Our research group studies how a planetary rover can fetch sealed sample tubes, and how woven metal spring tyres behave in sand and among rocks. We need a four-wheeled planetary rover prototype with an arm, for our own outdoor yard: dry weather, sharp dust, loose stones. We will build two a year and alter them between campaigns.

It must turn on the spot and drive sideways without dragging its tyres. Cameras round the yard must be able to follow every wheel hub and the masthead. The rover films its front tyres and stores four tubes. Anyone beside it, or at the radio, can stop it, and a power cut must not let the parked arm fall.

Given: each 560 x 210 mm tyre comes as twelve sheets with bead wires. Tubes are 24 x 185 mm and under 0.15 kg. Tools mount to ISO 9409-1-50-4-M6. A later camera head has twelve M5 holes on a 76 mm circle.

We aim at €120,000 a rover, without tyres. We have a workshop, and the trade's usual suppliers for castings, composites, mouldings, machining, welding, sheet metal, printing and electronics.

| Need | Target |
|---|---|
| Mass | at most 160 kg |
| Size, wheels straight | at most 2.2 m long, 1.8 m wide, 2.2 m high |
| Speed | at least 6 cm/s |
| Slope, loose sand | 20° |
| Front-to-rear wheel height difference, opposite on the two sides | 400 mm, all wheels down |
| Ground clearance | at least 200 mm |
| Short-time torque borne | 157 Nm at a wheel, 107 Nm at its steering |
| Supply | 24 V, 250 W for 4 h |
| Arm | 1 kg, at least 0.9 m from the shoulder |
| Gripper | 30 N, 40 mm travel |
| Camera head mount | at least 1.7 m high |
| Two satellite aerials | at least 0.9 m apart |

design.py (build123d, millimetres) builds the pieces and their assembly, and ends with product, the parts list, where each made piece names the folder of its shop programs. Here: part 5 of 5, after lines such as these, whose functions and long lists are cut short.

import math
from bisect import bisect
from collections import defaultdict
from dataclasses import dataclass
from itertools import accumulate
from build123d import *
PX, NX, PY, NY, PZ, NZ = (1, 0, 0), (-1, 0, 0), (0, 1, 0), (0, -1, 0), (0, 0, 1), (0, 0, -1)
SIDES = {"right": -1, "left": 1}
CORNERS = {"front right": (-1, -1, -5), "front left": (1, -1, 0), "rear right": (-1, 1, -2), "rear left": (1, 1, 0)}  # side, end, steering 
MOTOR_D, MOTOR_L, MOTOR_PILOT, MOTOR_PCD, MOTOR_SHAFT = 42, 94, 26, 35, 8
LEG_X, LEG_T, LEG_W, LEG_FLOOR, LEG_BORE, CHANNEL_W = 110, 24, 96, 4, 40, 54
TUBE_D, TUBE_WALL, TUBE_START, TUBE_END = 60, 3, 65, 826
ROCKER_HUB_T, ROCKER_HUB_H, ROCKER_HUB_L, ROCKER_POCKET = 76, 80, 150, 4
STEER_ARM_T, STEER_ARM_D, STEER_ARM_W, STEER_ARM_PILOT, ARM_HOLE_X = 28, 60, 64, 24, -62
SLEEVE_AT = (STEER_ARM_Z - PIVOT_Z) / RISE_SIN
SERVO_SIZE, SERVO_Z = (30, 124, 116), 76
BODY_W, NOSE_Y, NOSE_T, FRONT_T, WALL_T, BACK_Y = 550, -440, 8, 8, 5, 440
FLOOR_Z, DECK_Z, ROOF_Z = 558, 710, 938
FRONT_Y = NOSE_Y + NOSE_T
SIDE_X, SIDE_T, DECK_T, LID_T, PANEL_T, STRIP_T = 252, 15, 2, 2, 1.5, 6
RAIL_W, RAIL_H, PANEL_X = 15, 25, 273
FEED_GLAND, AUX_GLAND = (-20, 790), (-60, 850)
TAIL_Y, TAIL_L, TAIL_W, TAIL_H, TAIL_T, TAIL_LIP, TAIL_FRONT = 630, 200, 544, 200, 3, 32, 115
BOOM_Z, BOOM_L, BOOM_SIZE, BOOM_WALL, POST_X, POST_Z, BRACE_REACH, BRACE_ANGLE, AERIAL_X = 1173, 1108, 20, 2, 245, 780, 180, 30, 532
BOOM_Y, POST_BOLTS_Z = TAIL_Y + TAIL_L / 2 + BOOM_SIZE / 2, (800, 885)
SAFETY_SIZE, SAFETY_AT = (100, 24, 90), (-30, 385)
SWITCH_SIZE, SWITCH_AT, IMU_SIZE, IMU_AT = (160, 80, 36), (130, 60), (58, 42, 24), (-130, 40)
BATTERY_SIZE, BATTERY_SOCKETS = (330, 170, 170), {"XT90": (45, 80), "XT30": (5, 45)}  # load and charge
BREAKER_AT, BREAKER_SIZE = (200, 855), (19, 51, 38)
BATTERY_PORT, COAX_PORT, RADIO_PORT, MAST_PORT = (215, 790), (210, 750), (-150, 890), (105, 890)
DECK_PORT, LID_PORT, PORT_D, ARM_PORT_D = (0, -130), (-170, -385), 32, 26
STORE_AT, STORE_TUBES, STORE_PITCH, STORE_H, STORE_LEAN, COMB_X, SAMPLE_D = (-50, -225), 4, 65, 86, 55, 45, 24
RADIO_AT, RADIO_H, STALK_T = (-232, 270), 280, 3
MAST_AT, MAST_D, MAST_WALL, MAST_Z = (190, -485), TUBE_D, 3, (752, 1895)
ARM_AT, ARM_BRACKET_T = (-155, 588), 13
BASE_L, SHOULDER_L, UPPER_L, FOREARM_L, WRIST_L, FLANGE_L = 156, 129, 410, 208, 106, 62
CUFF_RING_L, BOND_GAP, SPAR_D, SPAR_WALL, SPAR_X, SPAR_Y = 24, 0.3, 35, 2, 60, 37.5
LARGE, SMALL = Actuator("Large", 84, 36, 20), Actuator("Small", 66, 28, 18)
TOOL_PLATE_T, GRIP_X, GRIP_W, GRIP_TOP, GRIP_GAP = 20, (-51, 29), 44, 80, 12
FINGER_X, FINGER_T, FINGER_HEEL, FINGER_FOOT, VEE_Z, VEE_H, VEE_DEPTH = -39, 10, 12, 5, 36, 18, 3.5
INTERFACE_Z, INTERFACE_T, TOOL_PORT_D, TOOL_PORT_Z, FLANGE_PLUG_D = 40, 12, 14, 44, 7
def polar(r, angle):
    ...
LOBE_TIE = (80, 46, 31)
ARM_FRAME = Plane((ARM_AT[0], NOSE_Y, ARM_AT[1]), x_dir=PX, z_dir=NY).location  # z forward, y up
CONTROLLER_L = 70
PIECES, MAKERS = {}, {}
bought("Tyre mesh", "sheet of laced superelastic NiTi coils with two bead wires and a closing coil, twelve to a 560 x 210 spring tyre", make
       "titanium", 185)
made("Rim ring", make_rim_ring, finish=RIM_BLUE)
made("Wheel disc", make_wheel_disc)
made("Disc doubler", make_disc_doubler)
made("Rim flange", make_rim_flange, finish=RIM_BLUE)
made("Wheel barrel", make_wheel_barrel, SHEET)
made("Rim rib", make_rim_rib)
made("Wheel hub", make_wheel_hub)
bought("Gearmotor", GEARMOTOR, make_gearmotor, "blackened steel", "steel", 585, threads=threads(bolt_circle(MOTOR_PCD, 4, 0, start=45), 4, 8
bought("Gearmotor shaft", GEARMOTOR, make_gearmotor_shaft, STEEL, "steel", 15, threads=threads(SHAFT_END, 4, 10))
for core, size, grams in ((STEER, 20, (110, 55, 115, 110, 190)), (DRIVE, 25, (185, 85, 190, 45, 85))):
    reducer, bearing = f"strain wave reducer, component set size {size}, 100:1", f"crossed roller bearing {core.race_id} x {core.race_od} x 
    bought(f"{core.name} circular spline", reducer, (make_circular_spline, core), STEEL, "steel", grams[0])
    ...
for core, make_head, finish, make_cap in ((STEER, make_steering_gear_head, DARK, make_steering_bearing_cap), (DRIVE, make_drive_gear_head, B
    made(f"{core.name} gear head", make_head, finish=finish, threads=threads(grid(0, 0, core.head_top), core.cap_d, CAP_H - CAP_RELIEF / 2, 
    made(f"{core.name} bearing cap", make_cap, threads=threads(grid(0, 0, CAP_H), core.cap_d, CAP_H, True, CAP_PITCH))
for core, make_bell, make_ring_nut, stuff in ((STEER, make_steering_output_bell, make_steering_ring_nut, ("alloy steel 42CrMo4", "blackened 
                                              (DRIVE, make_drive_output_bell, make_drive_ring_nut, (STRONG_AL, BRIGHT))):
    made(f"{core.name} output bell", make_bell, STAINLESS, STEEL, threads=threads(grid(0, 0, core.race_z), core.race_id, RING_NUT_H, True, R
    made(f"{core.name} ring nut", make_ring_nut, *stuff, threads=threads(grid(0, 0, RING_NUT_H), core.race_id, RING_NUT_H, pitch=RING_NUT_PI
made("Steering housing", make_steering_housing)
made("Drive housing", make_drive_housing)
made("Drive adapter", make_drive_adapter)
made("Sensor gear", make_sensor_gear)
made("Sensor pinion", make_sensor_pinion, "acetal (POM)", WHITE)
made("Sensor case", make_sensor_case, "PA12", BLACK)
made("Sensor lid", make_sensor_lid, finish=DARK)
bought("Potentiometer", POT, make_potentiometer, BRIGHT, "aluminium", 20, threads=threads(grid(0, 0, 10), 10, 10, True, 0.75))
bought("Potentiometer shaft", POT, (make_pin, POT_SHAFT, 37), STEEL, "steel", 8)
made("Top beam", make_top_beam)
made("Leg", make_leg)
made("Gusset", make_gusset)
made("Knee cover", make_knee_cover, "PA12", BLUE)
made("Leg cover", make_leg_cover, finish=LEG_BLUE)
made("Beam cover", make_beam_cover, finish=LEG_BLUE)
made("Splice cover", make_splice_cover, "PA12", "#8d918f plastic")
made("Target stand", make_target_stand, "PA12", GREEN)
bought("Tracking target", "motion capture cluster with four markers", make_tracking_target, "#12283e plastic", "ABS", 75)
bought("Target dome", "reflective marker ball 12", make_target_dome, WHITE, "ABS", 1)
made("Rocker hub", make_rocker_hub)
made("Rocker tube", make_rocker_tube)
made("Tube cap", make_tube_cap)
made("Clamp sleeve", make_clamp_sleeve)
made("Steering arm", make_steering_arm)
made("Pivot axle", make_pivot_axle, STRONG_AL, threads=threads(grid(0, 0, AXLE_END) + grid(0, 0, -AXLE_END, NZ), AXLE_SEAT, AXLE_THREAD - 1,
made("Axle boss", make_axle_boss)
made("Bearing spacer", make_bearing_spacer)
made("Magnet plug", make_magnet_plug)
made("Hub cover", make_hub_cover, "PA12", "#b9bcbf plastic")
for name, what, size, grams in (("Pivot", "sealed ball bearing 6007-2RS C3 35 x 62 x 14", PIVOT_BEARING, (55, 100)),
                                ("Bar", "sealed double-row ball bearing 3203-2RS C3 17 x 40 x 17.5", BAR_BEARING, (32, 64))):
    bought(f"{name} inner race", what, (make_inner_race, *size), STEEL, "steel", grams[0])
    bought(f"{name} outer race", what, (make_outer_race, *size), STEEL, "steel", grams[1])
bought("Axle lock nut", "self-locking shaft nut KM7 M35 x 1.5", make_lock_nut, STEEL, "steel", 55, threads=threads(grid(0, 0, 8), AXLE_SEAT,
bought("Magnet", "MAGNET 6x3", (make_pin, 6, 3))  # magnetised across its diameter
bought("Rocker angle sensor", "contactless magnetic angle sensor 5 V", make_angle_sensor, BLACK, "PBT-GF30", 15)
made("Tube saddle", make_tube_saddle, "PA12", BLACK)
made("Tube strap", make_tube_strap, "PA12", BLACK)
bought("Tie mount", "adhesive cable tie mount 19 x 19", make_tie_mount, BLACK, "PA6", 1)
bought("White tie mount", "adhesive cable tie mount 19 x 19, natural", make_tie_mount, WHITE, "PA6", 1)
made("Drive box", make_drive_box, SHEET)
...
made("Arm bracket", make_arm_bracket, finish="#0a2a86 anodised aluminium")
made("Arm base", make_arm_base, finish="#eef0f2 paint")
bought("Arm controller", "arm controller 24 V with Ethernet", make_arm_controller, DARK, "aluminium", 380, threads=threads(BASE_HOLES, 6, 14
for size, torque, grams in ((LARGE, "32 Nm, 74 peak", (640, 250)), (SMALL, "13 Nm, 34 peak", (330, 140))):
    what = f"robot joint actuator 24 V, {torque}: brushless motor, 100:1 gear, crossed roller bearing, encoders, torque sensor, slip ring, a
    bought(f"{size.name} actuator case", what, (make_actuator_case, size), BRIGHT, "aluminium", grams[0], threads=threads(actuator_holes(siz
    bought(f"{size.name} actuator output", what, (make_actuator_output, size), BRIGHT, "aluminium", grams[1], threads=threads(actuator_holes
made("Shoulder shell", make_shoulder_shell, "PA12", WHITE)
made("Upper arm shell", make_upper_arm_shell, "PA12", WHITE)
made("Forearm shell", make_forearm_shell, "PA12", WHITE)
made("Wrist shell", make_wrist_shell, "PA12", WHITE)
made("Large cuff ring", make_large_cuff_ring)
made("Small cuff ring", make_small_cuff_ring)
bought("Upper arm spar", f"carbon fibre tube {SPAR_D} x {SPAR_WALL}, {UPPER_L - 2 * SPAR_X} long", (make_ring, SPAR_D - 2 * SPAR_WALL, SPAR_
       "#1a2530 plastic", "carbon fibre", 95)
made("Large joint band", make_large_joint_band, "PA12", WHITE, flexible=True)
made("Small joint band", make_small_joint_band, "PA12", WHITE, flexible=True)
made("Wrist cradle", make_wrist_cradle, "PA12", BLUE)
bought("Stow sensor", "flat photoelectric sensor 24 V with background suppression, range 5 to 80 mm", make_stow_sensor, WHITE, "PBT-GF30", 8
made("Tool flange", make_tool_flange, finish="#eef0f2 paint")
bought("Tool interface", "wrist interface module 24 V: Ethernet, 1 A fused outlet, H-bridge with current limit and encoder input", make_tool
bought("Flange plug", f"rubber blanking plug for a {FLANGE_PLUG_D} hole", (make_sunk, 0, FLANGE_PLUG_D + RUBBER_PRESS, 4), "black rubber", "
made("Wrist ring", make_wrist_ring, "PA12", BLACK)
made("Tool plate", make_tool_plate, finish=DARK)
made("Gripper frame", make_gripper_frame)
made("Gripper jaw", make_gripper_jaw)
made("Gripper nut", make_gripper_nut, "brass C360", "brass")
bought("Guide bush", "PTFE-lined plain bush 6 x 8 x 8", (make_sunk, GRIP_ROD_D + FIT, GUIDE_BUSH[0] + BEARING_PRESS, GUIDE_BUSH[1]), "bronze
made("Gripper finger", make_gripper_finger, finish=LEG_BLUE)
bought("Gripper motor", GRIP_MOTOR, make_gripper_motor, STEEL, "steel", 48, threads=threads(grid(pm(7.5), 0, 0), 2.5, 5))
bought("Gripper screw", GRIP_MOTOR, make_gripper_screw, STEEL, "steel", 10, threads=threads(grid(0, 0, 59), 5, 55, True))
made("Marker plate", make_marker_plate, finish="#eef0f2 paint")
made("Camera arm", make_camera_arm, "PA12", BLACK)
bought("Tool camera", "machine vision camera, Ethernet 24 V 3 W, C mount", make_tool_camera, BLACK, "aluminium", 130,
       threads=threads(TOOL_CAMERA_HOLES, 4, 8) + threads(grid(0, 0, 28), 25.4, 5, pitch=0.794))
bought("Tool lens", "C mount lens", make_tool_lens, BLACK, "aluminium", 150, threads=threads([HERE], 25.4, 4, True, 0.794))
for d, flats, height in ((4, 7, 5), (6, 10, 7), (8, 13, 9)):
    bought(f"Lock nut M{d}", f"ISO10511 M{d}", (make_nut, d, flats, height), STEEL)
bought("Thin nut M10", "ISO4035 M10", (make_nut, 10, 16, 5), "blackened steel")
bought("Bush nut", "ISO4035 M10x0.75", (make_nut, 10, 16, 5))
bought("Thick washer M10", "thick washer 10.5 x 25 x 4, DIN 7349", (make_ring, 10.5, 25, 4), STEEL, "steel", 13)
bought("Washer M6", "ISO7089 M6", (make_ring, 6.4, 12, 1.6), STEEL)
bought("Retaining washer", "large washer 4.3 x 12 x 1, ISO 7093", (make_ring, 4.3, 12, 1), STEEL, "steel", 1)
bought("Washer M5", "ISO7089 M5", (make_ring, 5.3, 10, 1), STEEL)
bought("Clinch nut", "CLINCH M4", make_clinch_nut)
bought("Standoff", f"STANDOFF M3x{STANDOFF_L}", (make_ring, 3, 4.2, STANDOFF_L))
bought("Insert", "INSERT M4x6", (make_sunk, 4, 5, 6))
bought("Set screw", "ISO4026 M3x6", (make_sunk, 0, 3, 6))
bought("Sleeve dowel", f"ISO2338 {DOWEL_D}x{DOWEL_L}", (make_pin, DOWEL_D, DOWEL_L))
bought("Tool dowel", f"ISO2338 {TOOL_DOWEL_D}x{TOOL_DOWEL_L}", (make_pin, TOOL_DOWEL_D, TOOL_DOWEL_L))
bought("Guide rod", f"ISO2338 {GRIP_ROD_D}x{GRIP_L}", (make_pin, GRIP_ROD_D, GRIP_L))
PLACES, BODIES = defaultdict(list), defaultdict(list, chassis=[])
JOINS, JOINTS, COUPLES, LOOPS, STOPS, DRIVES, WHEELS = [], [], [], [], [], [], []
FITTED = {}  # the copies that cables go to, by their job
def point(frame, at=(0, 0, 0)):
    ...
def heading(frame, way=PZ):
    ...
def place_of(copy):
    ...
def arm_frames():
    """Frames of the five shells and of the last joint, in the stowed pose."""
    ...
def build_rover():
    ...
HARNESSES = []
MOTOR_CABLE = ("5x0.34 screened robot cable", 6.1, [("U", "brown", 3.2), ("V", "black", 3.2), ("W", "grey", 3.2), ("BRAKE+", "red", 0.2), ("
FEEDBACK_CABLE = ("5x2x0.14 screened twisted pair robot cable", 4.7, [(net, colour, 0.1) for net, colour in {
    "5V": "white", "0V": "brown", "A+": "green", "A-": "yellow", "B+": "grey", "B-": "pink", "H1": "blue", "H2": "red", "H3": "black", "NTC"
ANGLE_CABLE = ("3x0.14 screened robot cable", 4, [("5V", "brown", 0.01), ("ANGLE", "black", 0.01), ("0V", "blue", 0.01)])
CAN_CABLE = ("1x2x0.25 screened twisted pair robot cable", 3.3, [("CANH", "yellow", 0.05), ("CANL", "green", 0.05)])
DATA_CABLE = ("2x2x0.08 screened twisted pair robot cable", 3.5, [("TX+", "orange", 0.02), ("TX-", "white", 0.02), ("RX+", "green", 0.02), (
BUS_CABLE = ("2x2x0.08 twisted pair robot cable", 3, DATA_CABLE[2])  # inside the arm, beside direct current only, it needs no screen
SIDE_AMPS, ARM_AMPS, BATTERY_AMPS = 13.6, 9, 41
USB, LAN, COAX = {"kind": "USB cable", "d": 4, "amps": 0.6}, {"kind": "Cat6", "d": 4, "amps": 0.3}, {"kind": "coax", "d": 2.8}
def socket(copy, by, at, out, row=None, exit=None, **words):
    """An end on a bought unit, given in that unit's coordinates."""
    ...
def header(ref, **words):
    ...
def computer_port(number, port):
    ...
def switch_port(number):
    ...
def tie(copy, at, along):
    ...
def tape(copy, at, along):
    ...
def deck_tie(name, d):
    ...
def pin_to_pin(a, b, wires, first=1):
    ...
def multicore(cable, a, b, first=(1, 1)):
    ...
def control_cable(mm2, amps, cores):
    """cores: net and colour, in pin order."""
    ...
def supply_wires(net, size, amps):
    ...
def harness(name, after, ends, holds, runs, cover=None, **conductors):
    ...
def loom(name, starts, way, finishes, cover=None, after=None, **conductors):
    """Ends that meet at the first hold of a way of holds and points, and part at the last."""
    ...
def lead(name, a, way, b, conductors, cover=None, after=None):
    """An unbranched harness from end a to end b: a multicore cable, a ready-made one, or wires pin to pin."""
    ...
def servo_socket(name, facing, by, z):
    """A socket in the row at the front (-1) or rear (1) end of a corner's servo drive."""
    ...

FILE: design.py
def wire_corner(name):
    """Five cables in three lanes: from the leg in a loop over the steering unit, and along the rocker to the drive box."""
    side, end, _ = CORNERS[name]
    flank, away, beam, tube = name.split()[1], side * end, FITTED[f"{name} beam"], FITTED[f"{name} tube"]
    leg = lambda x, y, z: point(place_of(beam), (x, away * y, z))
    channel = [tape(FITTED[f"{name} leg"], leg(LEG_X + LEG_FLOOR + 5.5, 0, z), PZ) | {"after": FITTED[f"{name} open leg"]} for z in (180, 320)]
    for unit, copy, depth, start, lane, d, plug in (
            ("wheel", FITTED[f"{name} wheel motor"], MOTOR_L, [leg(128, 0, 35), *channel, leg(128, 0, 385), leg(156, 0, 430), leg(135, 0, 460), leg(103, 0, 478)], 11, 10, 47),
            ("steering", FITTED[f"{name} steering motor"], MOTOR_L, [leg(28, 0, 467), leg(58, 0, 467), leg(84, 0, 492)], 0, 10, 11),
            ("angle", FITTED[f"{name} sensor"], 26, [leg(72, 21, 560)], -8, 4, -23)):
        off = d / 2 + 0.5
        on_tube = lambda s, up=off: point(place_of(tube), (*polar(TUBE_D / 2 + up, 1.7 * away * lane - 90), s))
        way = [*start, tie(FITTED[f"{name} case"], (LOBE_TIE[0] + lane - 2, away * (LOBE_TIE[1] - 6 + off), LOBE_TIE[2]), PZ),
               leg(62 + lane, 38, 690 + lane), leg(0, 10 + lane, 706 + lane),
               tie(FITTED[f"{name} arm"], (ARM_HOLE_X, 24 + 1.1 * lane, -away * (STEER_ARM_T / 2 + off)), (-0.87, 0.5, 0)), on_tube(SLEEVE_AT - 35, 24),
               *[tape(tube, on_tube(s), heading(place_of(tube), NZ)) for s in ((630, 490, 350, 210) if end < 0 else [630])]]
        if end < 0:
            way.append(tape(FITTED[f"{flank} hub"], point(place_of(tube), (away * lane, -ROCKER_HUB_H / 2 - off, 80)), heading(place_of(tube), NZ)))
        tail, after = socket(copy, "lead", (0, 0, -depth), NZ), FITTED[f"{name} cap"]
        if unit == "angle":
            lead(f"{name} angle", tail, way, servo_socket(name, end, "JST GH 4", plug), ANGLE_CABLE, after=after)
        else:
            plugs = {"power": servo_socket(name, end, "Mini-Fit 2x3", plug), "feedback": servo_socket(name, end, "Micro-Fit 2x6", plug - 18)}
            loom(f"{name} {unit}", {"motor": tail}, way, plugs, after=after,
                 cables=[multicore(MOTOR_CABLE, "motor", "power"), multicore(FEEDBACK_CABLE, "motor", "feedback", (6, 1))])


def wire_side(name, side):
    hub, rear = FITTED[f"{name} hub"], place_of(FITTED[f"rear {name} tube"])
    at = lambda x, y, z: (side * x, y, z)
    on_rear = lambda out, up, s: point(rear, (side * out, -up, s))
    rail, (outlet, can) = f"V{name.upper()}", ("J2", "J14") if side < 0 else ("J3", "J15")
    loom(f"{name} feed", {"outlet": header(outlet), "junction": header(can)},
         [deck_tie(f"{name} feed", 9), at(PANEL_X, *FEED_GLAND), at(365, -30, 750), tie(FITTED[f"{name} tie mount"], (0, 0, 10.5), PY)],
         {"supply": servo_socket(f"front {name}", -1, "Mega-Fit 2x1", -48), "bus": servo_socket(f"front {name}", -1, "JST XH 3", -34)}, "sleeve",
         wires=pin_to_pin("outlet", "supply", supply_wires(rail, "AWG14 silicone", SIDE_AMPS)), cables=[multicore(CAN_CABLE, "junction", "bus")])
    for job, by, z, conductors in (("jumper", "Mega-Fit 2x1", 20, supply_wires(rail, "AWG14 silicone", SIDE_AMPS / 2)), ("bus jumper", "JST XH 3", -20, CAN_CABLE)):
        inner = [socket(FITTED[f"{which} {name} servo"], by, (-SERVO_SIZE[0], 20, z), NX, PY) for which in ("front", "rear")]
        lead(f"{name} {job}", inner[0], [], inner[1], conductors, after=FITTED[f"front {name} servo"])
    lead(f"{name} rocker angle", socket(FITTED[f"{name} angle"], "lead", (0, side * 15, 7), (0, side, 0)), [tape(hub, on_rear(26, ROCKER_HUB_H / 2 + 2.5, 120), heading(rear))],
         servo_socket(f"rear {name}", -1, "JST GH 4", -40), ANGLE_CABLE)
    under, post = BOOM_SIZE / 2 + 2, f"Boom post-{1 if side < 0 else 2}"
    lead(f"{name} aerial", socket(f"Satellite aerial-{1 if side < 0 else 2}", "SMA", (0, -21, 9), NY),
         [at(AERIAL_X - 50, BOOM_Y - 60, BOOM_Z + 22), tie("Aerial boom-1", (side * 400, 0, under), (-side, 0, 0)), at(POST_X + 20, BOOM_Y - 18, BOOM_Z),
          tape(post, at(POST_X, BOOM_Y - under, 1000), NZ), at(POST_X - 17, BOOM_Y - 13, 945), tape(post, at(POST_X - under, BOOM_Y + 4, 815), NZ),
          at(COAX_PORT[0] + 10, BOOM_Y + 18, COAX_PORT[1] + 18), at(COAX_PORT[0], TAIL_Y + TAIL_L / 2, COAX_PORT[1]),
          tape("Battery tray-1", at(COAX_PORT[0], TAIL_Y + 15, DECK_Z + TAIL_T + 2), NY),
          *[at(BATTERY_PORT[0], y, BATTERY_PORT[1] - 9) for y in (TAIL_Y - TAIL_L / 2, BACK_Y)], deck_tie(f"{name} coax", 3), (side * 60 - 60, 40, 775)], computer_port(1, f"{name} coax"), COAX)


def wire_body():
    cage = lambda y: socket("Main breaker-1", "ferrule", (0, y, -TAIL_T - BREAKER_SIZE[2] - 8), NZ, PX, amps=50)
    battery = {by: socket("Battery-1", by, (BATTERY_SIZE[0] / 2 + 4, *at), PX, PY) for by, at in BATTERY_SOCKETS.items()}
    ends = {"battery": battery["XT90"], "port": battery["XT30"], "line": cage(-17), "load": cage(17), "board": header("J1"), "charge": header("J16")}
    x, z = BATTERY_PORT
    holds = {"fork": {"at": [x, TAIL_Y - 65, z], "along": list(NY)}, "deck": deck_tie("battery", 12)}
    runs = [["battery", (x + 20, TAIL_Y + 25, z + 25), (x + 15, TAIL_Y + 5, z + 70), "line"], ["battery", (x, TAIL_Y, z), "fork"], ["load", "fork"], ["port", "fork"],
            ["fork", (x, TAIL_Y - TAIL_L / 2, z), (x, BACK_Y, z), "deck", "board"], ["deck", (140, 240, 775), "charge"]]
    wires = [[net, a, b, f"AWG10 silicone {colour}", BATTERY_AMPS] for net, a, b, colour in (
        ("CELLS", "battery.2", "line.1", "red"), ("VBAT", "load.1", "board.2", "red"), ("GND", "battery.1", "board.1", "black"))]
    charge_return = ("CHARGE_RETURN", "AWG16 silicone black", 8)
    harness("battery", FITTED["open body"], ends, holds, runs, "sleeve", wires=wires + pin_to_pin("charge", "port", [charge_return, ("CHARGE", "AWG16 silicone red", 8)]))
    lead("charge", socket("Charge socket-1", "solder", (0, 0, -12), NZ, PX, pitch=5),
         [tape("Side plate-2", (SIDE_X - SIDE_T / 2 - 4, -150, 632), (0, 0.7, 0.7)), tape("Deck-1", (110, DECK_PORT[1], DECK_Z - 4), NX),
          (DECK_PORT[0] + 6, DECK_PORT[1] + 3, DECK_Z), (8, -90, 755), (12, 90, 765), (90, 115, 765), deck_tie("charge", 7)], header("J13", fitted_in_place=True),
         [("CHARGER", "AWG16 silicone red", 8), charge_return, ("PLUGGED", "AWG22 white", 0.02), ("GND", "AWG22 blue", 0.02)], "sleeve")
    relay = control_cable(0.25, 0.2, [("VAUX", "red"), ("GND", "black"), ("S11", "white"), ("S12", "grey"), ("S21", "yellow"), ("S22", "orange"),
                                      ("S33", "violet"), ("S34", "blue"), ("VAUX", "pink"), ("COIL1", "brown"), ("VAUX", "red-blue"), ("COIL2", "green")])
    lead("safety relay", header("J17"), [(0, 270, 795)], socket("Safety relay-1", "pluggable 3.81 12", (0, -SAFETY_SIZE[1] / 2 - 2, 70), NY, PX), relay)
    logic = control_cable(0.75, 1.5, [("VLOG", "red"), ("GND", "black")])
    for number in (1, 2):
        lead(f"computer {number} supply", header(f"J{4 + number}"), [deck_tie(f"computer {number}", 6)], computer_port(number, "supply"), logic)
    lead("computer 1 network", computer_port(1, "lan"), [(30, -70, 765)], switch_port(4), LAN)
    lead("computer 2 network", computer_port(2, "lan"), [], switch_port(7), LAN)
    lead("switch supply", header("J7"), [], socket("Network switch-1", "pluggable 5.08 2", (-30, SWITCH_SIZE[1] / 2 + 2, 22), PY, PX), supply_wires("VLOG", "AWG18", 0.9), "twisted")
    states = control_cable(0.14, 0.01, dict(GND="black", STOW="white", SOUND="blue", VLIVE="brown").items())
    loom("signals", {"board": header("J12")}, [(-150, 110, 755), deck_tie("signals", 7)], {"computer": computer_port(1, "signals")}, "sleeve",
         cables=[multicore(CAN_CABLE, "board", "computer"), multicore(states, "board", "computer", (3, 3))])
    lead("inertial unit", socket("Inertial unit-1", "USB-C", (0, -IMU_SIZE[1] / 2, 14), NY, PX), [], computer_port(1, "usb 1"), USB)
    lead("fan", socket("Fan-1", "lead", (0, 0, 0), NZ), [(-180, -190, 800), deck_tie("fan", 3)], header("J8"), supply_wires("VAUX", "AWG24", 0.13), "twisted")
    outside = -PANEL_X - PANEL_T
    lead("stow sensor", socket("Stow sensor-1", "lead", (-13, 0, 2.5), NX),
         [(-235, -520, 800), (-290, -450, 735), tape("Fan panel-1", (outside - 2.5, -350, 742), PY), tape("Fan panel-1", (outside - 2.5, -180, 742), PY),
          (outside - 30, AUX_GLAND[0] - 20, AUX_GLAND[1] - 30), (outside, *AUX_GLAND), deck_tie("stow", 4)], header("J11", fitted_in_place=True),
         control_cable(0.14, 0.02, dict(VAUX="brown", GND="blue", STOW="black").items()), "blue sleeve")
    lead("stop receiver", socket("Stop receiver-1", "M8 8", (0, -35, 14), NY),
         [(RADIO_AT[0] + 40, RADIO_AT[1], ROOF_Z + 40), (RADIO_PORT[0] - 10, BACK_Y + 25, ROOF_Z), (RADIO_PORT[0], BACK_Y, RADIO_PORT[1]), deck_tie("radio", 6), (-120, 190, 785)],
         header("J10"), control_cable(0.14, 0.05, dict(VAUX="red", GND="black", STOP1="white", RADIO1="grey", STOP2="yellow", RADIO2="orange", START="violet", S34="blue").items()))


def wire_mast():
    at = lambda x, y, z: (MAST_AT[0] + x, MAST_AT[1] + y, z)
    port = lambda x, z: (MAST_PORT[0] + x, FRONT_Y, MAST_PORT[1] + z)
    ends = {"board": header("J9", fitted_in_place=True), "usb": computer_port(2, "usb 1"), "lan 1": switch_port(1), "lan 2": switch_port(2),
            "stop": socket("Stop box-1", "lead", (0, -54, 24), NY), "hub": socket("Service hub-1", "USB-C", (0, -12, 20), NY, PX),
            "sounder": socket("Sounder-1", "lead", (0, -23, 7), NY), "beacon": socket("Beacon-1", "lead", (-19, 0, 10), NX),
            "router": socket("Router-1", "RJ45", (15, -110, 13), NY, PX), "radio": socket("Access point-1", "RJ45", (10, -82, 34), PZ, PX)}
    holds = {"deck": deck_tie("mast", 12), **{f"z{z}": tape("Mast-1", at(*polar(MAST_D / 2 + d / 2 + 0.5, 150), z), PZ) for z, d in ((975, 12), (1200, 10), (1370, 5))}}
    runs = [["board", (10, 40, 750), "deck"], ["usb", (110, -70, 745), "deck"], ["lan 1", "deck"], ["lan 2", "deck"],
            ["deck", (85, -165, 790), (100, -340, 880), port(0, 5), at(-65, 12, 920), "z975", at(-52, 30, 1120), "z1200", at(-40, 22, 1290), "z1370"],
            ["z975", at(-55, -25, 1010), at(-30, -62, 1000), "stop"], ["z975", at(0, 48, 1040), at(55, 15, 1075), "hub"], ["z1200", at(0, 42, 1240), at(45, 15, 1232), "sounder"],
            ["z1200", at(-58, -20, 1300), at(-35, -80, 1358), "beacon"], ["z1200", "router"], ["z1370", at(-62, 45, 1450), at(-72, 105, 1535), at(-40, 135, 1558), "radio"]]
    nets = {"stop": (1, dict(S11="white", STOP1="grey", S21="yellow", STOP2="orange")), "beacon": (5, dict(VLIVE="brown", GND="black")),
            "sounder": (7, dict(VAUX="red", BUZZ="blue"))}
    cables = [multicore(control_cable(0.14, 0.1, colours.items()), "board", unit, (first, 1)) for unit, (first, colours) in nets.items()]
    cables += [{**kind, "from": a, "to": b} for kind, a, b in ((USB, "usb", "hub"), (LAN, "lan 1", "router"), (LAN, "lan 2", "radio"))]
    harness("mast", FITTED["open body"], ends, holds, runs, "white sleeve", cables=cables)
    on_mast = lambda angle, z, off=2.5: at(*polar(MAST_D / 2 + off, angle), z)
    lead("head network", switch_port(6), [(120, -200, 830), port(9, 4), at(-60, -4, 915), tape("Mast-1", on_mast(185, 1020), PZ), on_mast(200, 1120, 14),
                                          tape("Mast-1", on_mast(215, 1220), PZ), on_mast(225, 1300, 14), tape("Mast-1", on_mast(260, 1530), PZ),
                                          on_mast(275, 1660, 8), at(-25, -42, 1698)],
         {"by": "open", "at": list(at(-80, -22, 1740)), "out": [0.7, -0.2, -0.7]}, LAN)  # left tied to the mast for the pan and tilt head
    for number, way in ((1, [port(-6, -5)]), (2, [at(40, -20, 925), at(-20, -48, 925), port(5, -6)])):
        lead(f"stereo camera {number}", socket(f"Stereo camera-{number}", "USB-C", (0, 26, 38), PZ, PX), [*way, (110 + 20 * number, -200, 800)], computer_port(2, f"usb {number + 1}"), USB)


def wire_arm():
    back = lambda x, y: (ARM_AT[0] + x, y, ARM_AT[1])
    mounts = [tie(FITTED[f"{name} tie mount"], (0, 0, 9.5), PY) for name in ("low", "high")]
    lead("arm supply", socket("Arm controller-1", "lead", (-6, 0, 40), NZ),
         [back(-6, FRONT_Y), (-SIDE_X, -240, 655), (-295, -330, 670), (-285, -440, 712), *mounts, (-215, -420, ROOF_Z + 45), (*LID_PORT, ROOF_Z), (-60, -200, 830),
          deck_tie("arm", 7)], header("J4", fitted_in_place=True), supply_wires("VARM", "AWG16 silicone", ARM_AMPS), "sleeve")
    lead("arm network", socket("Arm controller-1", "lead", (6, 0, 40), NZ), [back(6, FRONT_Y), (-30, -200, 640), (*DECK_PORT, DECK_Z), (40, -80, 790)], switch_port(3), LAN)

    def bus(name, a, way, b, after):
        """Two contacts for each pole of the supply, and two twisted pairs for Ethernet."""
        loom(f"{name} bus", {"a": a}, way, {"b": b}, "sleeve", after, wires=pin_to_pin("a", "b", 2 * supply_wires("VARM", "AWG20 PTFE", ARM_AMPS / 2)),
             cables=[multicore(BUS_CABLE, "a", "b", (5, 5))])

    start = socket("Arm controller-1", "lead", (20, 0, CONTROLLER_L), PZ)
    after = "Arm controller-1"
    shoulder, upper, fore, wrist, hand, _ = arm_frames()
    for name, size, exit, frame, way in (
            ("arm base", LARGE, None, ARM_FRAME, [(20, 22, 108), (-12, 24, 112)]), ("arm shoulder", LARGE, PX, shoulder, [(85, -5, 15), (58, 32, 0), (30, 46, 0)]),
            ("arm elbow", LARGE, PX, upper, [(25, 42, 0), (140, SPAR_Y, 8), (270, SPAR_Y, -8), (UPPER_L - 50, 46, 0)]),
            ("wrist roll", SMALL, None, fore, [(25, 38, 0), (100, 9, 15), (145, 0, -16)]), ("wrist pitch", SMALL, PX, wrist, [(68, 0, 12), (46, 30, 0), (22, 39, 0)]),
            ("tool roll", SMALL, None, hand, [(10, 36, 16), (40, 34, 0), (56, 18, -8)])):
        case, output, shell = FITTED[name]
        bus(name, start, [point(frame, p) for p in way], socket(case, "Micro-Fit 2x4", (-10 if exit else 6, 0, -size.case_l), NZ, PY, exit), after)
        start, after = socket(output, "lead", (0, 0, size.out_l), PZ), shell
    tool = lambda x, y, z: point(place_of("Tool plate-1"), (x, y, z))
    bus("tool", start, [tool(16, -8, 28 - FLANGE_L), tool(0, -24, 28 - FLANGE_L), tool(-20, -12, 27 - FLANGE_L)],
        socket("Tool interface-1", "Micro-Fit 2x4", (-10, 6, INTERFACE_Z), NZ, PX, NY), output)
    outlet = lambda x: socket("Tool interface-1", "lead", (x, 14, TOOL_PORT_Z), PY)
    loom("tool camera", {"wrist": outlet(-1.5)}, [tool(-2, 38, TOOL_PORT_Z - FLANGE_L), tool(-45, 66, -16)],
         {"camera": socket("Tool camera-1", "JST GH 7", (0, 22, -15), PY, PX, fitted_in_place=True)}, "sleeve", FITTED["tool"],
         wires=pin_to_pin("wrist", "camera", supply_wires("VTOOL", "AWG26 PTFE", 0.15)), cables=[multicore(DATA_CABLE, "wrist", "camera", (3, 3))])
    motor = [(net, f"AWG28 PTFE {colour}", 0.15) for net, colour in (("M+", "red"), ("M-", "black"), ("5V", "orange"), ("0V", "grey"), ("A", "green"), ("B", "blue"))]
    plate = tape("Tool plate-1", tool(0, 35, TOOL_PLATE_T / 2), heading(place_of("Tool plate-1")))
    lead("gripper", outlet(3), [tool(3, 38, TOOL_PORT_Z - FLANGE_L), tool(3, 52, -8), plate, tool(62, 36, 62)],
         socket("Gripper motor-1", "JST ZH 6", (0, 0, -34), NZ, PX, fitted_in_place=True), motor, "sleeve", FITTED["tool"])


def wire_rover():
    for name in CORNERS:
        wire_corner(name)
    for name, side in SIDES.items():
        wire_side(name, side)
    wire_body()
    wire_mast()
    wire_arm()
    return HARNESSES


if __name__ == "__main__":
    order = build_rover()

    def copies(name):
        make, *sizes = MAKERS[name]
        piece = make(*sizes)
        return [place * piece for place in PLACES[name]]

    assembly = Compound(children=[
        *copies("Tyre mesh"),  # Tyre mesh
        *copies("Rim ring"),  # Rim ring
        *copies("Wheel disc"),  # Wheel disc
        *copies("Disc doubler"),  # Disc doubler
        *copies("Rim flange"),  # Rim flange
        *copies("Wheel barrel"),  # Wheel barrel
        *copies("Rim rib"),  # Rim rib
        *copies("Wheel hub"),  # Wheel hub
        *copies("Gearmotor"),  # Gearmotor
        *copies("Gearmotor shaft"),  # Gearmotor shaft
        *copies("Steering circular spline"),  # Steering circular spline
        *copies("Steering flexspline"),  # Steering flexspline
        *copies("Steering wave generator"),  # Steering wave generator
        *copies("Steering inner race"),  # Steering inner race
        *copies("Steering outer race"),  # Steering outer race
        *copies("Steering lip seal"),  # Steering lip seal
        *copies("Drive circular spline"),  # Drive circular spline
        *copies("Drive flexspline"),  # Drive flexspline
        *copies("Drive wave generator"),  # Drive wave generator
        *copies("Drive inner race"),  # Drive inner race
        *copies("Drive outer race"),  # Drive outer race
        *copies("Drive lip seal"),  # Drive lip seal
        *copies("Steering gear head"),  # Steering gear head
        *copies("Steering bearing cap"),  # Steering bearing cap
        *copies("Drive gear head"),  # Drive gear head
        *copies("Drive bearing cap"),  # Drive bearing cap
        *copies("Steering output bell"),  # Steering output bell
        *copies("Steering ring nut"),  # Steering ring nut
        *copies("Drive output bell"),  # Drive output bell
        *copies("Drive ring nut"),  # Drive ring nut
        *copies("Steering housing"),  # Steering housing
        *copies("Drive housing"),  # Drive housing
        *copies("Drive adapter"),  # Drive adapter
        *copies("Sensor gear"),  # Sensor gear
        *copies("Sensor pinion"),  # Sensor pinion
        *copies("Sensor case"),  # Sensor case
        *copies("Sensor lid"),  # Sensor lid
        *copies("Potentiometer"),  # Potentiometer
        *copies("Potentiometer shaft"),  # Potentiometer shaft
        *copies("Top beam"),  # Top beam
        *copies("Leg"),  # Leg
        *copies("Gusset"),  # Gusset
        *copies("Knee cover"),  # Knee cover
        *copies("Leg cover"),  # Leg cover
        *copies("Beam cover"),  # Beam cover
        *copies("Splice cover"),  # Splice cover
        *copies("Target stand"),  # Target stand
        *copies("Tracking target"),  # Tracking target
        *copies("Target dome"),  # Target dome
        *copies("Rocker hub"),  # Rocker hub
        *copies("Rocker tube"),  # Rocker tube
        *copies("Tube cap"),  # Tube cap
        *copies("Clamp sleeve"),  # Clamp sleeve
        *copies("Steering arm"),  # Steering arm
        *copies("Pivot axle"),  # Pivot axle
        *copies("Axle boss"),  # Axle boss
        *copies("Bearing spacer"),  # Bearing spacer
        *copies("Magnet plug"),  # Magnet plug
        *copies("Hub cover"),  # Hub cover
        *copies("Pivot inner race"),  # Pivot inner race
        *copies("Pivot outer race"),  # Pivot outer race
        *copies("Bar inner race"),  # Bar inner race
        *copies("Bar outer race"),  # Bar outer race
        *copies("Axle lock nut"),  # Axle lock nut
        *copies("Magnet"),  # Magnet
        *copies("Rocker angle sensor"),  # Rocker angle sensor
        *copies("Tube saddle"),  # Tube saddle
        *copies("Tube strap"),  # Tube strap
        *copies("Tie mount"),  # Tie mount
        *copies("White tie mount"),  # White tie mount
        *copies("Drive box"),  # Drive box
        *copies("Drive box lid"),  # Drive box lid
        *copies("Servo drive"),  # Servo drive
        *copies("Link clamp"),  # Link clamp
        *copies("Link rod"),  # Link rod
        *copies("Rod end"),  # Rod end
        *copies("Rod end ball"),  # Rod end ball
        *copies("Differential bar"),  # Differential bar
        *copies("Bar pin"),  # Bar pin
        *copies("Stop post"),  # Stop post
        *copies("Stop buffer"),  # Stop buffer
        *copies("Side plate"),  # Side plate
        *copies("Nose plate"),  # Nose plate
        *copies("Corner strip"),  # Corner strip
        *copies("Nose gusset"),  # Nose gusset
        *copies("Front bulkhead"),  # Front bulkhead
        *copies("Rear bulkhead"),  # Rear bulkhead
        *copies("Deck"),  # Deck
        *copies("Box rail"),  # Box rail
        *copies("Fan panel"),  # Fan panel
        *copies("Gland panel"),  # Gland panel
        *copies("Box lid"),  # Box lid
        *copies("Roof strip"),  # Roof strip
        *copies("Panel grommet"),  # Panel grommet
        *copies("Lid grommet"),  # Lid grommet
        *copies("Tray grommet"),  # Tray grommet
        *copies("Bulkhead grommet"),  # Bulkhead grommet
        *copies("Front grommet"),  # Front grommet
        *copies("Nose bush"),  # Nose bush
        *copies("Tool bush"),  # Tool bush
        *copies("Fan"),  # Fan
        *copies("Fan guard"),  # Fan guard
        *copies("Tail bracket"),  # Tail bracket
        *copies("Battery tray"),  # Battery tray
        *copies("Battery cover"),  # Battery cover
        *copies("Battery"),  # Battery
        *copies("Main breaker"),  # Main breaker
        *copies("Breaker handle"),  # Breaker handle
        *copies("Charge bracket"),  # Charge bracket
        *copies("Charge socket"),  # Charge socket
        *copies("Computer"),  # Computer
        *copies("Network switch"),  # Network switch
        *copies("Inertial unit"),  # Inertial unit
        *copies("Power board"),  # Power board
        *copies("Safety relay"),  # Safety relay
        *copies("Tube store"),  # Tube store
        *copies("Receiver stalk"),  # Receiver stalk
        *copies("Stop receiver"),  # Stop receiver
        *copies("Aerial boom"),  # Aerial boom
        *copies("Boom post"),  # Boom post
        *copies("Boom brace"),  # Boom brace
        *copies("Ground plane"),  # Ground plane
        *copies("Satellite aerial"),  # Satellite aerial
        *copies("Camera hanger"),  # Camera hanger
        *copies("Camera outrigger"),  # Camera outrigger
        *copies("Slot nut"),  # Slot nut
        *copies("Corner bracket"),  # Corner bracket
        *copies("Camera plate"),  # Camera plate
        *copies("Action camera"),  # Action camera
        *copies("Tripod screw"),  # Tripod screw
        *copies("Mast"),  # Mast
        *copies("Mast foot cap"),  # Mast foot cap
        *copies("Mast clamp"),  # Mast clamp
        *copies("Mast flange"),  # Mast flange

        *copies("Head saddle"),  # Head saddle
        *copies("Head strap"),  # Head strap
        *copies("Target strap"),  # Target strap
        *copies("Target saddle"),  # Target saddle
        *copies("Stereo bar"),  # Stereo bar
        *copies("Stereo camera"),  # Stereo camera
        *copies("Lens"),  # Lens
        *copies("Stop box"),  # Stop box
        *copies("Stop collar"),  # Stop collar
        *copies("Stop button"),  # Stop button
        *copies("Service hub"),  # Service hub
        *copies("Sounder"),  # Sounder
        *copies("Beacon bracket"),  # Beacon bracket
        *copies("Beacon"),  # Beacon
        *copies("Router"),  # Router
        *copies("Access point"),  # Access point
        *copies("Arm bracket"),  # Arm bracket
        *copies("Arm base"),  # Arm base
        *copies("Arm controller"),  # Arm controller
        *copies("Large actuator case"),  # Large actuator case
        *copies("Large actuator output"),  # Large actuator output
        *copies("Small actuator case"),  # Small actuator case
        *copies("Small actuator output"),  # Small actuator output
        *copies("Shoulder shell"),  # Shoulder shell
        *copies("Upper arm shell"),  # Upper arm shell
        *copies("Forearm shell"),  # Forearm shell
        *copies("Wrist shell"),  # Wrist shell
        *copies("Large cuff ring"),  # Large cuff ring
        *copies("Small cuff ring"),  # Small cuff ring
        *copies("Upper arm spar"),  # Upper arm spar
        *copies("Large joint band"),  # Large joint band
        *copies("Small joint band"),  # Small joint band
        *copies("Wrist cradle"),  # Wrist cradle
        *copies("Stow sensor"),  # Stow sensor
        *copies("Tool flange"),  # Tool flange
        *copies("Tool interface"),  # Tool interface
        *copies("Flange plug"),  # Flange plug
        *copies("Wrist ring"),  # Wrist ring
        *copies("Tool plate"),  # Tool plate
        *copies("Gripper frame"),  # Gripper frame
        *copies("Gripper jaw"),  # Gripper jaw
        *copies("Gripper nut"),  # Gripper nut
        *copies("Guide bush"),  # Guide bush
        *copies("Gripper finger"),  # Gripper finger
        *copies("Gripper motor"),  # Gripper motor
        *copies("Gripper screw"),  # Gripper screw
        *copies("Marker plate"),  # Marker plate
        *copies("Camera arm"),  # Camera arm
        *copies("Tool camera"),  # Tool camera
        *copies("Tool lens"),  # Tool lens
        *copies("Lock nut M4"),  # Lock nut M4
        *copies("Lock nut M6"),  # Lock nut M6
        *copies("Lock nut M8"),  # Lock nut M8
        *copies("Thin nut M10"),  # Thin nut M10
        *copies("Bush nut"),  # Bush nut
        *copies("Thick washer M10"),  # Thick washer M10
        *copies("Washer M6"),  # Washer M6
        *copies("Retaining washer"),  # Retaining washer
        *copies("Washer M5"),  # Washer M5
        *copies("Clinch nut"),  # Clinch nut
        *copies("Standoff"),  # Standoff
        *copies("Insert"),  # Insert
        *copies("Set screw"),  # Set screw
        *copies("Sleeve dowel"),  # Sleeve dowel
        *copies("Tool dowel"),  # Tool dowel
        *copies("Guide rod"),  # Guide rod
        *copies("Screw M6x25"),  # Screw M6x25
        *copies("Screw M8x70"),  # Screw M8x70
        *copies("Screw M8x35"),  # Screw M8x35
        *copies("Screw M8x20"),  # Screw M8x20
        *copies("Screw M6x20"),  # Screw M6x20
        *copies("Button screw M5x12"),  # Button screw M5x12
        *copies("Button screw M3x6"),  # Button screw M3x6
        *copies("Button screw M4x8"),  # Button screw M4x8
        *copies("Button screw M3x8"),  # Button screw M3x8
        *copies("Button screw M5x16"),  # Button screw M5x16
        *copies("Button screw M4x35"),  # Button screw M4x35
        *copies("Button screw M4x10"),  # Button screw M4x10
        *copies("Screw M8x80"),  # Screw M8x80
        *copies("Screw M4x16"),  # Screw M4x16
        *copies("Tapping screw 4.2x22"),  # Tapping screw 4.2x22
        *copies("Screw M4x12"),  # Screw M4x12
        *copies("Tapping screw 2.9x9.5"),  # Tapping screw 2.9x9.5
        *copies("Screw M6x16"),  # Screw M6x16
        *copies("Screw M10x16"),  # Screw M10x16
        *copies("Screw M8x50"),  # Screw M8x50
        *copies("Screw M8x45"),  # Screw M8x45
        *copies("Screw M5x16"),  # Screw M5x16
        *copies("Screw M4x25"),  # Screw M4x25
        *copies("Screw M6x12"),  # Screw M6x12
        *copies("Screw M3x25"),  # Screw M3x25
        *copies("Screw M5x10"),  # Screw M5x10
        *copies("Screw M6x50"),  # Screw M6x50
        *copies("Screw M8x16"),  # Screw M8x16
        *copies("Rim screw M3x8"),  # Rim screw M3x8
        *copies("Screw M5x20"),  # Screw M5x20
        *copies("Tapping screw 4.2x19"),  # Tapping screw 4.2x19
        *copies("Screw M6x22"),  # Screw M6x22
        *copies("Tapping screw 4.2x13"),  # Tapping screw 4.2x13
        *copies("Tapping screw 2.9x13"),  # Tapping screw 2.9x13
        *copies("Button screw M6x12"),  # Button screw M6x12
        *copies("Shell screw M4x10"),  # Shell screw M4x10
        *copies("Button screw M3x20"),  # Button screw M3x20
        *copies("Screw M2.5x6"),  # Screw M2.5x6
        *copies("Button screw M3x10"),  # Button screw M3x10
        *copies("Screw M8x25"),  # Screw M8x25
    ])

    steering = lambda angle: {f"{name} steering": -end * angle - drawn for name, (_, end, drawn) in CORNERS.items()}
    arm = lambda *angles: dict(zip(("arm base", "arm shoulder", "arm elbow", "wrist roll", "wrist pitch", "tool roll"), angles))
    gripping, opened = 2590, 9000  # degrees of the lead screw: the vees closed on a tube, and clear of it
    product = {
        "name": "Sample Fetch Rover breadboard with spring tyres",
        "yearly": 2,
        "pieces": PIECES,
        "bodies": BODIES,
        "joins": JOINS,
        "joints": JOINTS,
        "stops": STOPS,
        "loops": LOOPS,
        "couples": COUPLES,
        "drives": DRIVES,
        "rolls": {"along": NY, "wheels": WHEELS},
        "tools": [{"on": "Gripper frame-1", "at": point(place_of("Gripper finger-1"), (FINGER_T / 2 - VEE_DEPTH + SAMPLE_D / 2, 0, VEE_Z)), "payload_kg": 1}],
        "order": order,
        "harnesses": wire_rover(),
        "show": [
            {"move": {"roll": 600}, "seconds": 1},
            {"move": {**steering(50), "arm shoulder": 30}, "seconds": 0.8},
            {"move": {**steering(0), "arm shoulder": 50, "arm elbow": -90, "wrist roll": 40, "wrist pitch": -30}, "seconds": 0.9},
            {"move": {**arm(9, 80.3, -184.3, -9, -79, 7), "gripper": opened}, "seconds": 1},
            {"move": {"gripper": gripping}, "seconds": 0.4},
            {"move": arm(-5.7, -16.7, -87.6, -5.7, -190.6, 83.3), "seconds": 1.4},
            {"move": arm(-6.3, -19.9, -83.2, -6.2, -183, 83.7), "seconds": 0.4},
            {"move": {"gripper": opened}, "seconds": 0.3},
            {"move": arm(-6.2, -21, -85.6, -6.1, -184.3, 83.6), "seconds": 0.2},  # 6 aside, so that the fixed finger's vee clears the tube
            {"move": arm(-5.6, -17.9, -90.1, -5.6, -191.9, 83.2), "seconds": 0.3},
        ],
        "spec": {
            "grams": 138000,
            "volts": 24, "watts": 250, "run_hours": 4,
            "loads": [{"joint": "front left wheel", "newton_metres": 157}, {"joint": "front left steering", "newton_metres": 107}],
            "work": [{"drive": "gripper", "by": "motor", "out": "jaw", "travel": 40, "newtons": 30, "rated": 50}],
        },
    }
